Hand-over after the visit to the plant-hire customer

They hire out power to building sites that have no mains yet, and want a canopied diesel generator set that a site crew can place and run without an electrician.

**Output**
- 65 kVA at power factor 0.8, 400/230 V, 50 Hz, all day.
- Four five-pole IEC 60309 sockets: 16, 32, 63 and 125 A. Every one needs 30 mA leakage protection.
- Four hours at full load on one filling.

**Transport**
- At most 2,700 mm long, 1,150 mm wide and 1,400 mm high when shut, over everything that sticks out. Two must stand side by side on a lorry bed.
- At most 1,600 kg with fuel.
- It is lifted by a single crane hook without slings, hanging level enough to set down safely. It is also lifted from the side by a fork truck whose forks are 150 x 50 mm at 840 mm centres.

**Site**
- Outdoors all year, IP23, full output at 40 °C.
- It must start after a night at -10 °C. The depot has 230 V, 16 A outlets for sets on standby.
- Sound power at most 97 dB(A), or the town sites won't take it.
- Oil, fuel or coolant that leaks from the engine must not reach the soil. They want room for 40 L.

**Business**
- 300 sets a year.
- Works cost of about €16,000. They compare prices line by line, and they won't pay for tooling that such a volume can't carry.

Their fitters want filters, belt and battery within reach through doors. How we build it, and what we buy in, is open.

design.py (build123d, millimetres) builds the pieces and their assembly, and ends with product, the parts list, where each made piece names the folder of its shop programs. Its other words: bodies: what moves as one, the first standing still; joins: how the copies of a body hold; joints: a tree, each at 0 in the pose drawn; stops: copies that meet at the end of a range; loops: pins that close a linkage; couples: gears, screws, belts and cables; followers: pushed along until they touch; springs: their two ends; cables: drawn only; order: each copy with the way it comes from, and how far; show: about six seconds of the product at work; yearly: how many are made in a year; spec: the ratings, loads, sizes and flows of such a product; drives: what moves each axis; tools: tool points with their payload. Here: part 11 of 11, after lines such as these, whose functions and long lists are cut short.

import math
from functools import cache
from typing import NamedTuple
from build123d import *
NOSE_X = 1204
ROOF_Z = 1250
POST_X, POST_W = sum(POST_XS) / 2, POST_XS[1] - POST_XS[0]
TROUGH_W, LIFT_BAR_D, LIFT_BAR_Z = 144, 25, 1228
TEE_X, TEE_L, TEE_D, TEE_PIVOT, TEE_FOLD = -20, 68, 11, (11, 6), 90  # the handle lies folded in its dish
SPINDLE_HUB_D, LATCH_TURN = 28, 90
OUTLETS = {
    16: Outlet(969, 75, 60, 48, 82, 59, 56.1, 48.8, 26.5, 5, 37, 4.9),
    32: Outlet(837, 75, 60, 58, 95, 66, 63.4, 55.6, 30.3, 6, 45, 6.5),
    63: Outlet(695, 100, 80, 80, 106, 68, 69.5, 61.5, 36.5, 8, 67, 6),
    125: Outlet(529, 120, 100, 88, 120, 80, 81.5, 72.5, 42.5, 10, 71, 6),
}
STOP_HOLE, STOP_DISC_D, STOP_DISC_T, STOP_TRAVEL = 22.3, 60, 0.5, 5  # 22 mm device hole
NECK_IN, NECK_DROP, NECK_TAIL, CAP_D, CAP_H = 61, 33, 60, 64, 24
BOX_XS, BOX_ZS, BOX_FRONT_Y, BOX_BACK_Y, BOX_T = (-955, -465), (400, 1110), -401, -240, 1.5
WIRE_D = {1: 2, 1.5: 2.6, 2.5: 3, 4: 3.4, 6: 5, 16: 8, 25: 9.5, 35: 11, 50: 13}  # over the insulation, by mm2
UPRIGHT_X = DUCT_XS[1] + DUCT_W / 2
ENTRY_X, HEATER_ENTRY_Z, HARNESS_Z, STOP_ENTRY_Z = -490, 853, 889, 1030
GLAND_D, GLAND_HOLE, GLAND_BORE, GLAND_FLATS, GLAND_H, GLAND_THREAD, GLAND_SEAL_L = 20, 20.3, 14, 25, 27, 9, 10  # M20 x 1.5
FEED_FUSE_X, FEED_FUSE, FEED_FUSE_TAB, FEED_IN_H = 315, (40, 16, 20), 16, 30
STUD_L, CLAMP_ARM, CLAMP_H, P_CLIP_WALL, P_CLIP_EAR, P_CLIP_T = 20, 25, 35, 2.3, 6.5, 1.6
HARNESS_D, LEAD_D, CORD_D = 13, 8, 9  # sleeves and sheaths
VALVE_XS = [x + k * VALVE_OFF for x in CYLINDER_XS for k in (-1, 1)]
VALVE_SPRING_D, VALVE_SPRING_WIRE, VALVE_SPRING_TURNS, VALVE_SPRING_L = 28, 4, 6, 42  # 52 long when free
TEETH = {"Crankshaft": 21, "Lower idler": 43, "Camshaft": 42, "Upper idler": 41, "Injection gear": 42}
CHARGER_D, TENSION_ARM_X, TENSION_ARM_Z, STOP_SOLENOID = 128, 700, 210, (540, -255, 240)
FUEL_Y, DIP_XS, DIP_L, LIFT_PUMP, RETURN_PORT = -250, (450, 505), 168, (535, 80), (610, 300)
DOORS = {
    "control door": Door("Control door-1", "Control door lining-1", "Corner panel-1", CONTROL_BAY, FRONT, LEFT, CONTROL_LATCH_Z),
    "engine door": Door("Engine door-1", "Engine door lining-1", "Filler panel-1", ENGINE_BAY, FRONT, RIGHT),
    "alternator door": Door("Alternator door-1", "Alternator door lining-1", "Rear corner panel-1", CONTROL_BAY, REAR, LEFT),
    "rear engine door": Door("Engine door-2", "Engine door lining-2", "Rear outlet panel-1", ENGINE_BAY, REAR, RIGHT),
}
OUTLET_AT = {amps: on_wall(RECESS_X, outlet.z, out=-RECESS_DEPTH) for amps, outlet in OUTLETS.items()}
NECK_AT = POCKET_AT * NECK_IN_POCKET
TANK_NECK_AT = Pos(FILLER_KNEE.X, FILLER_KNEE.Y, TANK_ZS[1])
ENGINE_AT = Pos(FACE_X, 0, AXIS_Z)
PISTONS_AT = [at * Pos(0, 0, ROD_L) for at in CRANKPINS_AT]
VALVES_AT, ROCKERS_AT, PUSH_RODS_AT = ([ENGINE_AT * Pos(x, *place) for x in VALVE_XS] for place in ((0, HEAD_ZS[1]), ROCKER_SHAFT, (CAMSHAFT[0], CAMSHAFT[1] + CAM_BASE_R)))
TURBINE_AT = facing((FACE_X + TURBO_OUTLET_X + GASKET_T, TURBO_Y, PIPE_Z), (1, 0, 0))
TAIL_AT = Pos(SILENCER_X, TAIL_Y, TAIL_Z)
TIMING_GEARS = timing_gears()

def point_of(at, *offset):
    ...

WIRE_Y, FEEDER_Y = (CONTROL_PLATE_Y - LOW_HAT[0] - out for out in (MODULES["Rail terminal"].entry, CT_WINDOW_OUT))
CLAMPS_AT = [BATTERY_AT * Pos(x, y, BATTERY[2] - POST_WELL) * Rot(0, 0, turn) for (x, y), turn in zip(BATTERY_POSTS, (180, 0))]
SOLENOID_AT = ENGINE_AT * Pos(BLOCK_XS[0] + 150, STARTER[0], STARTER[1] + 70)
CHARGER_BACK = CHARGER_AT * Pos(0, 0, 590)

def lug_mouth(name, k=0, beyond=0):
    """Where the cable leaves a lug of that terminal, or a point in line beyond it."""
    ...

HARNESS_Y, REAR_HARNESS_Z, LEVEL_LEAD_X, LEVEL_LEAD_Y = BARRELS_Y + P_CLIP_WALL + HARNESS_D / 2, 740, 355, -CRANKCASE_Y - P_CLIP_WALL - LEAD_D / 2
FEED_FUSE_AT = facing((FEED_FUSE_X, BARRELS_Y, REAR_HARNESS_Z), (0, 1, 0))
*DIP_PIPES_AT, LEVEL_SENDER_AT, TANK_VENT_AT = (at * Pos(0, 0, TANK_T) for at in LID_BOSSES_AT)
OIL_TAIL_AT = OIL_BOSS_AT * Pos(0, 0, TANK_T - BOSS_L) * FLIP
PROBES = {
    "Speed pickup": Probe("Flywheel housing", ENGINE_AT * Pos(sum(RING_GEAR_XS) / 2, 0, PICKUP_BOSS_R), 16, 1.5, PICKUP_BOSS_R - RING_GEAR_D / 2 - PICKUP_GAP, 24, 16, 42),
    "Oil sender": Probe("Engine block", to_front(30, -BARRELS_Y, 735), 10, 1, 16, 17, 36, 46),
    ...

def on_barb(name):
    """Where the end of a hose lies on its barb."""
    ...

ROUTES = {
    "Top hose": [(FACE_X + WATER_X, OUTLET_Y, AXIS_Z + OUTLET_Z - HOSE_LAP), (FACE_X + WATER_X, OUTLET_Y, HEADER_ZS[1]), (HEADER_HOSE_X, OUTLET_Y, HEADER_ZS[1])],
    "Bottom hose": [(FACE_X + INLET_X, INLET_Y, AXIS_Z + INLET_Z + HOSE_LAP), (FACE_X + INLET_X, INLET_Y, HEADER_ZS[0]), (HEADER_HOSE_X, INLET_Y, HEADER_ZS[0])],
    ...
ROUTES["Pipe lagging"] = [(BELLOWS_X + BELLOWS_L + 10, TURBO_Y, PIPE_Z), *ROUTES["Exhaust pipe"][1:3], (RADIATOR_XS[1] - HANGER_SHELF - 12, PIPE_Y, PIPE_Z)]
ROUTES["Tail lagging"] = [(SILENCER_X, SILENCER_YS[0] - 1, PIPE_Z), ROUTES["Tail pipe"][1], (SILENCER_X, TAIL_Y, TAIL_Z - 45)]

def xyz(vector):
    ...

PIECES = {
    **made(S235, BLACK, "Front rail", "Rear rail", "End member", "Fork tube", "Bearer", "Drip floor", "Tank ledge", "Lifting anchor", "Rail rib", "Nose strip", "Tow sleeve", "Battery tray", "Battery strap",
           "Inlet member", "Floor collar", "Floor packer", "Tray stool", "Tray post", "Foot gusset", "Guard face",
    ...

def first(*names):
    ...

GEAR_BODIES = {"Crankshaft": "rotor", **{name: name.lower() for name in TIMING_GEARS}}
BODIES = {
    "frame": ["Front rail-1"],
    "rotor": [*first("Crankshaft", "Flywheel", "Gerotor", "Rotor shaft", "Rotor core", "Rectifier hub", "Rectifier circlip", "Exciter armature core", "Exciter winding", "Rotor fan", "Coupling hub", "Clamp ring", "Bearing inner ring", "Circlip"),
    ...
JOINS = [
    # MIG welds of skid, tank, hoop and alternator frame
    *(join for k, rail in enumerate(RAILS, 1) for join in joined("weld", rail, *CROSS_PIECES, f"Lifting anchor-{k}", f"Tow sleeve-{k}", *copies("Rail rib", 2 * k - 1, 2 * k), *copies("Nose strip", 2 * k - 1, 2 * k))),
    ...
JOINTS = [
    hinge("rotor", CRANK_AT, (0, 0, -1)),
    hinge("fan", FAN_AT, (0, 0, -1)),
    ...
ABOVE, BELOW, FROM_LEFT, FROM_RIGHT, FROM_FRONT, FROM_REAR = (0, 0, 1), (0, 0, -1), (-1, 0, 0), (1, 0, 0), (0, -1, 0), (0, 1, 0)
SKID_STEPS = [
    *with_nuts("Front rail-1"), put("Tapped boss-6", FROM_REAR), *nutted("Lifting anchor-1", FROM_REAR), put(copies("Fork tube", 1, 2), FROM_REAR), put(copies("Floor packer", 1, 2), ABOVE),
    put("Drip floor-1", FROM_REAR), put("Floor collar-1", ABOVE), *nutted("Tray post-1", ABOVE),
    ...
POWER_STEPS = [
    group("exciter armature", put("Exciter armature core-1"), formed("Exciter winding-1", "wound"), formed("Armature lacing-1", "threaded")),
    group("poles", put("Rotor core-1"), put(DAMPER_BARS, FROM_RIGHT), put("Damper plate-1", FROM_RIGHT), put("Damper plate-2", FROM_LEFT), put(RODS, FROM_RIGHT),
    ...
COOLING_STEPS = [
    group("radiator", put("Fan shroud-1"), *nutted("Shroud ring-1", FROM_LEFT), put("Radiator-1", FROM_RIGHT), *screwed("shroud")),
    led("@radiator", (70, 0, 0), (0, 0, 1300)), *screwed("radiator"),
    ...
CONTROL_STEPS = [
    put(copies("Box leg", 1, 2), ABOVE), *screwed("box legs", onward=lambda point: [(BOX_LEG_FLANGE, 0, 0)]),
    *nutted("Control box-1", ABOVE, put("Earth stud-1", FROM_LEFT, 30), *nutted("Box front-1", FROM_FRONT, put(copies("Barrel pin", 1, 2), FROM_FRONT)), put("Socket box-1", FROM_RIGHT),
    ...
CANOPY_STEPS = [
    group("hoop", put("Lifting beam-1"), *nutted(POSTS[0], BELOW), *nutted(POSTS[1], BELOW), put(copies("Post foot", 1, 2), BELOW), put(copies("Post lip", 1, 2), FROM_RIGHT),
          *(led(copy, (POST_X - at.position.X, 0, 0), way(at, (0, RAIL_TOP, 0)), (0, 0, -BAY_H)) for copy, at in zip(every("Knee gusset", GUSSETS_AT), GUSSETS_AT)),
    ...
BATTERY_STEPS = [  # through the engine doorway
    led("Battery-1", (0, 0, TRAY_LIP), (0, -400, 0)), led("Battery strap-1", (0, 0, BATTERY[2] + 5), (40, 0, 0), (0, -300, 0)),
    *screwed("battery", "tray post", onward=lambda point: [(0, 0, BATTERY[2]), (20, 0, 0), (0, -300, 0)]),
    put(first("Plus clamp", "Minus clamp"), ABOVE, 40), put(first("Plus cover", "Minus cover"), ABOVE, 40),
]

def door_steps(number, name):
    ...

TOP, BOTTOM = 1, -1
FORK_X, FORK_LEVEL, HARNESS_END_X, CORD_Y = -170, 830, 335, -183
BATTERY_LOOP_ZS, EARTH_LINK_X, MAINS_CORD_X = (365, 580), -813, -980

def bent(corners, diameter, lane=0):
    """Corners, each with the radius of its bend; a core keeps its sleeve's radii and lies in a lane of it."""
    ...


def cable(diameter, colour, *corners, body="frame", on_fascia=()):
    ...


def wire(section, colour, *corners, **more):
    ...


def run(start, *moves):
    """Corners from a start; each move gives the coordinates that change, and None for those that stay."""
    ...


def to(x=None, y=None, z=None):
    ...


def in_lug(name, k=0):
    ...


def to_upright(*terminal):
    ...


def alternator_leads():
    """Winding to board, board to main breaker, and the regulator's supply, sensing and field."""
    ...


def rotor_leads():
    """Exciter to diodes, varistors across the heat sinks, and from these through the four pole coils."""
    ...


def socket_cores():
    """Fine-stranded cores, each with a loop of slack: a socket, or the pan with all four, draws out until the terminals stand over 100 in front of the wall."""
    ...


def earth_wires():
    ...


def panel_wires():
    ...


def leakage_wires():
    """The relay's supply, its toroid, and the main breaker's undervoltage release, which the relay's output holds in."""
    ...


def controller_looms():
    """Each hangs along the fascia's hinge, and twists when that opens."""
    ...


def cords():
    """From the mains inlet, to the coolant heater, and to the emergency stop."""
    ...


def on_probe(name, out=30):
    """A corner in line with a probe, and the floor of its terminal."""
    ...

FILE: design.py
def engine_harness():
    trunk = bent(run((ENTRY_X, WIRE_Y, HARNESS_Z), to(y=-HARNESS_Y)), HARNESS_D)

    def branch(x, *moves, diameter=WIRE_D[4]):
        return bent(run((x, -HARNESS_Y, HARNESS_Z), *moves), diameter)

    rear = branch(FORK_X - 80, (FORK_X, -50, FORK_LEVEL), to(y=HARNESS_Y), to(z=REAR_HARNESS_Z), to(x=260), diameter=HARNESS_D)
    level = branch(LEVEL_LEAD_X, to(z=700), to(y=LEVEL_LEAD_Y, z=640), to(z=310), to(x=DIP_XS[0]), on_probe("Level sender")[1], diameter=LEAD_D)
    senders = {
        "speed": branch(on_probe("Speed pickup")[0][0], to(y=0), on_probe("Speed pickup")[1]),
        "oil": branch(on_probe("Oil sender")[0][0], to(z=840), to(y=on_probe("Oil sender")[0][1], z=790), *on_probe("Oil sender")),
        "coolant": branch(370, to(395, on_probe("Coolant sender")[0][1]), *on_probe("Coolant sender")),
        "level": level,
    }
    earth, plus, coil = in_lug("head earth"), in_lug("charging", 1), point_of(SOLENOID_AT, -20, 0, 33)
    solenoid, lamp, glow = point_of(ENGINE_AT * Pos(STOP_SOLENOID), 0, 5), point_of(CHARGER_BACK, -20, -20, 5), on_probe("Intake heater")
    ends = [
        ("battery +", 4, "red", rear, (FEED_FUSE_X - FEED_FUSE[0] / 2 + 4, HARNESS_Y, REAR_HARNESS_Z)),
        ("battery -", 2.5, "black", branch(earth[0] - 25), (*earth[:2], HARNESS_Z), earth),
        ("start", 2.5, "control", branch(coil[0], to(z=840)), (*coil[:2], 760), coil),
        ("fuel", 1.5, "control", branch(190, to(y=-285)), (solenoid[0], -285, solenoid[2]), solenoid),
        ("preheat", 2.5, "control", branch(glow[0][0], to(z=glow[0][2]), *glow)),
        ("charge", 1, "white", rear, (260, *lamp[1:]), lamp),
        *((tag, 1, colour, route) for name, route in senders.items() for tag, colour in ((name, "white"), ("common", "black"))),
    ]
    yield cable(HARNESS_D, "black", (ENTRY_X, BOX_BACK_Y - GLAND_THREAD, HARNESS_Z), trunk[1], (HARNESS_END_X, -HARNESS_Y, HARNESS_Z))
    yield cable(HARNESS_D, "black", (FORK_X - 110, -HARNESS_Y, HARNESS_Z), *rear[:-1], (230, HARNESS_Y, REAR_HARNESS_Z))
    yield cable(LEAD_D, "black", (HARNESS_END_X - 20, -HARNESS_Y, HARNESS_Z), *level)
    for lane, (tag, section, colour, route, *beyond) in enumerate(ends):
        inside = bent(trunk, 0, lane)
        yield wire(section, colour, *to_upright(tag, BOTTOM), (UPRIGHT_X, WIRE_Y, inside[0][2]), inside[0][:3], inside[1], *bent(route, 0, lane % 2), *beyond)
    starter, fuse = in_lug("starter", 1), point_of(FEED_FUSE_AT, -5, 0, FEED_FUSE[2] - 4)
    yield wire(4, "red", *run(plus, to(y=HARNESS_Y + 32), to(x=fuse[0], z=fuse[2]), fuse))
    yield wire(16, "red", *run(in_lug("charging"), to(z=REAR_HARNESS_Z)), *rear[:1:-1], *run((FORK_X, starter[1], FORK_LEVEL), to(x=starter[0]), starter))


def battery_cables():
    plus, minus = (point_of(at, CLAMP_ARM, 0, CLAMP_H - 18) for at in CLAMPS_AT)
    starter, isolator, block_earth = lug_mouth("starter", 0, 30), in_lug("isolator in"), in_lug("block earth")
    yield wire(50, "red", *run(plus, to(z=starter[2]), starter, in_lug("starter")))
    yield wire(50, "black", *run(minus, to(z=BATTERY_LOOP_ZS[1]), to(*isolator[:2]), isolator))
    yield wire(50, "black", *run(in_lug("isolator out"), to(z=BATTERY_LOOP_ZS[0]), to(*block_earth[:2]), block_earth))


product = {
    "name": "Canopied diesel generator set, 73 kVA",
    "yearly": 300,
    "pieces": PIECES,
    "bodies": BODIES,
    "joins": JOINS,
    "joints": JOINTS,
    "stops": [{"joint": name, "at": door.swing, "between": [door.copy, f"Door buffer-{k}"]} for k, (name, door) in enumerate(DOORS.items(), 1)],
    "couples": [{"follows": "fan", "drive": "rotor", "between": ["Fan pulley-1", "Crankshaft-1"], "belt": "Belt-1"},
                {"follows": "charging pulley", "drive": "rotor", "between": ["Charging pulley-1", "Crankshaft-1"], "belt": "Belt-1"},
                *({"follows": GEAR_BODIES[name], "drive": GEAR_BODIES[driver], "ratio": -TEETH[driver] / TEETH[name], "between": first(name, driver)} for name, (driver, _) in TIMING_GEARS.items())],
    "loops": [{"between": [f"connecting rod {k}", f"piston {k}"], "at": xyz(at.position), "axis": [1, 0, 0]} for k, at in enumerate(PISTONS_AT, 1)],
    "followers": [{"joint": f"{name.lower()} {k}", "between": [f"{name}-{k}", leader], "toward": -1}
                  for k in range(1, len(VALVE_XS) + 1) for name, leader in (("Push rod", "Camshaft-1"), ("Rocker", f"Push rod-{k}"), ("Poppet", f"Rocker-{k}"))],
    "springs": [{"copy": f"Valve spring-{k}", "from": ["frame", xyz(at.position)], "to": [f"poppet {k}", xyz(point_of(at, 0, 0, VALVE_SPRING_L))]} for k, at in enumerate(VALVES_AT, 1)],
    "drives": [{"joint": "rotor", "by": ["Engine block-1", "Crankshaft-1"], "rated": 420, "peak": 460, "speed": 9000, "brake": False}],  # 66 kW at 1500 rpm
    "tools": [{"on": "Socket 125 A-1", "at": xyz((OUTLET_AT[125] * Pos(0, 0, OUTLETS[125].length)).position), "payload_kg": 4}],  # the largest plug and its hanging cable
    # 400 V 105 A from the stator, in star: terminal board, 35 mm2 feeders through the current transformers, main breaker set to 105 A, bars.
    #   The neutral is earthed at one place, by a 16 mm2 link through the leakage toroid; its relay holds in the main breaker's 12 V undervoltage release, and lets go at a leak or without supply.
    #   125 A socket from the bars, 35 mm2, under that relay; 63, 32 and 16 A sockets each behind its own breaker with leakage trip, 16, 6 and 2.5 mm2.
    #   Regulator board from the auxiliary winding, behind its own 5 A fuse; it senses L3 and N. Its 2 A field runs through the eight exciter coils;
    #   exciter, rotating bridge and 25 A through the four pole coils.
    #   The controller measures the voltage behind three 2 A fuses and the current at 5 A, by the measuring loom.
    # 12 V from the battery, isolator in the minus lead: starter 3 kW, 50 mm2; charging alternator 65 A, 16 mm2; control box 4 mm2 behind a 30 A fuse at that stud, then fuses 6 A (controller) and 25 A (relays).
    #   Engine harness: start relay to the starter's coil, fuel relay to the stop solenoid, preheat relay to the intake heater, 17 A before cranking; all three return through the block.
    #   Oil, coolant, fuel level, speed and charge go to the controller's inputs, by the signal loom.
    #   Emergency stop, four cores: one contact tells the controller, the other drops the fuel relay. Both fans are driven by the shaft.
    # 230 V 3 A from the mains inlet in the skid's left end while the set stands by, behind a 6 A breaker with leakage trip: battery charger, and coolant heater 500 W by its cord.
    # Earth, 16 mm2: the skid's bolt to the alternator's cradle and to the earth bar; from the bar to the sockets, the control box and, by a link, the sockets' pan.
    # The doors lock by key and open on no bare hazard, so they have no switch: fan, belt, coupling, turbocharger and live parts lie behind screwed or locked covers of their own.
    "cables": [*alternator_leads(), *rotor_leads(), *socket_cores(), *earth_wires(), *panel_wires(), *leakage_wires(), *controller_looms(), *cords(), *engine_harness(), *battery_cables()],
    "order": [*SKID_STEPS, *POWER_STEPS, *COOLING_STEPS, *CONTROL_STEPS, *CANOPY_STEPS, *BATTERY_STEPS, *(step for k, name in enumerate(DOORS, 1) for step in door_steps(k, name))],
    "show": [
        {"move": {f"{name} handle": TEE_FOLD for name in DOORS}, "seconds": 0.4},
        {"move": {f"{name} cam": LATCH_TURN for name in DOORS}, "seconds": 0.4},
        {"move": {**dict.fromkeys(DOORS, 160), **{f"lid {amps} A": 90 for amps in OUTLETS}}, "seconds": 1.4},
        {"move": {"rotor": 360, "rain flap": 60}, "seconds": 0.7},
        {"move": {"rotor": 1800}, "seconds": 2.2, "steady": True},
        {"move": {"emergency stop": STOP_TRAVEL, "rotor": 2160, "rain flap": 0}, "seconds": 1},
    ],
    "spec": {
        "size": [2 * NOSE_X, None, ROOF_Z],  # 950 wide without hinges and buffers
        "grams": 1232000,
        "volts": 400, "amps": 105, "hz": 50, "watts": 58400, "ka": 1, "bil_kv": 4, "watts_lost": 6000, "cooling": "AF", "ip": "IP23", "hot": {"Block heater-1": 60},
        "swap": {"pull": ABOVE, "grip": "Lifting bar-1", "release": "main breaker", "live": False, "tools": True},  # the whole set, by crane, once its earth is unbolted
        "mates": [["Socket 16 A-1", "CEE 16 5 socket"], ["Socket 32 A-1", "CEE 32 5 socket"], ["Socket 63 A-1", "CEE 63 5 socket"], ["Socket 125 A-1", "CEE 125 5 socket"],
                  ["Flywheel housing-1", "SAE housing 3"], ["Adaptor-1", "SAE adaptor 3"], ["Flywheel-1", "SAE flywheel 11.5"], ["Coupling disc-2", "SAE disc 11.5"],
                  ["Stop shroud-1", "22 mm hole"], ["Battery-1", "battery post +"], ["Battery-1", "battery post -"],
                  ["Mains inlet-1", "CEE 16 3 plug"], ["Device rail-1", "DIN rail"], ["Breaker 32 A-1", "DIN foot"]],
        "loads": [{"on": "Lifting bar-1", "newtons": 14000, "way": ABOVE, "at": [POST_X, 0, LIFT_BAR_Z]},  # the set with its fuel
                  {"joint": "camshaft", "newton_metres": 25}, {"joint": "injection gear", "newton_metres": 45}],  # peaks; the timing gears carry no more
        "flows": [
            {"of": "exhaust gas", "bar": 0.1, "in": xyz(point_of(TURBINE_AT, 0, 0, 4)), "out": xyz(point_of(TAIL_AT, 0, 0, -10)), "open": {"rain flap": 60}, "bore": 45},
            {"of": "diesel", "in": xyz(point_of(NECK_AT, 0, 0, CAP_H - 5)), "out": xyz(TANK_NECK_AT.position), "bore": 36},
            *({"of": "diesel", "bar": 0.5, "in": xyz(ends[0]), "out": xyz(ends[1]), "bore": 5} for ends in (
                (point_of(DIP_PIPES_AT[0], 0, 0, 3 - DIP_L), on_barb("lift pump")), (on_barb("pump return"), point_of(DIP_PIPES_AT[1], 0, 0, 3 - DIP_L)))),
            *({"of": "coolant", "bar": 1, "in": xyz(ROUTES[hose][start]), "out": xyz(ROUTES[hose][-1 - start]), "bore": 28} for hose, start in (("Top hose", 0), ("Bottom hose", -1))),
            {"of": "oil", "in": xyz(point_of(PROBES["Oil valve"].at, 0, 0, -8)), "out": xyz(point_of(OIL_TAIL_AT, 0, 0, -8)), "open": {"oil valve": 90}, "shut": {"oil valve": 0}, "bore": 8},
        ],
    },
}
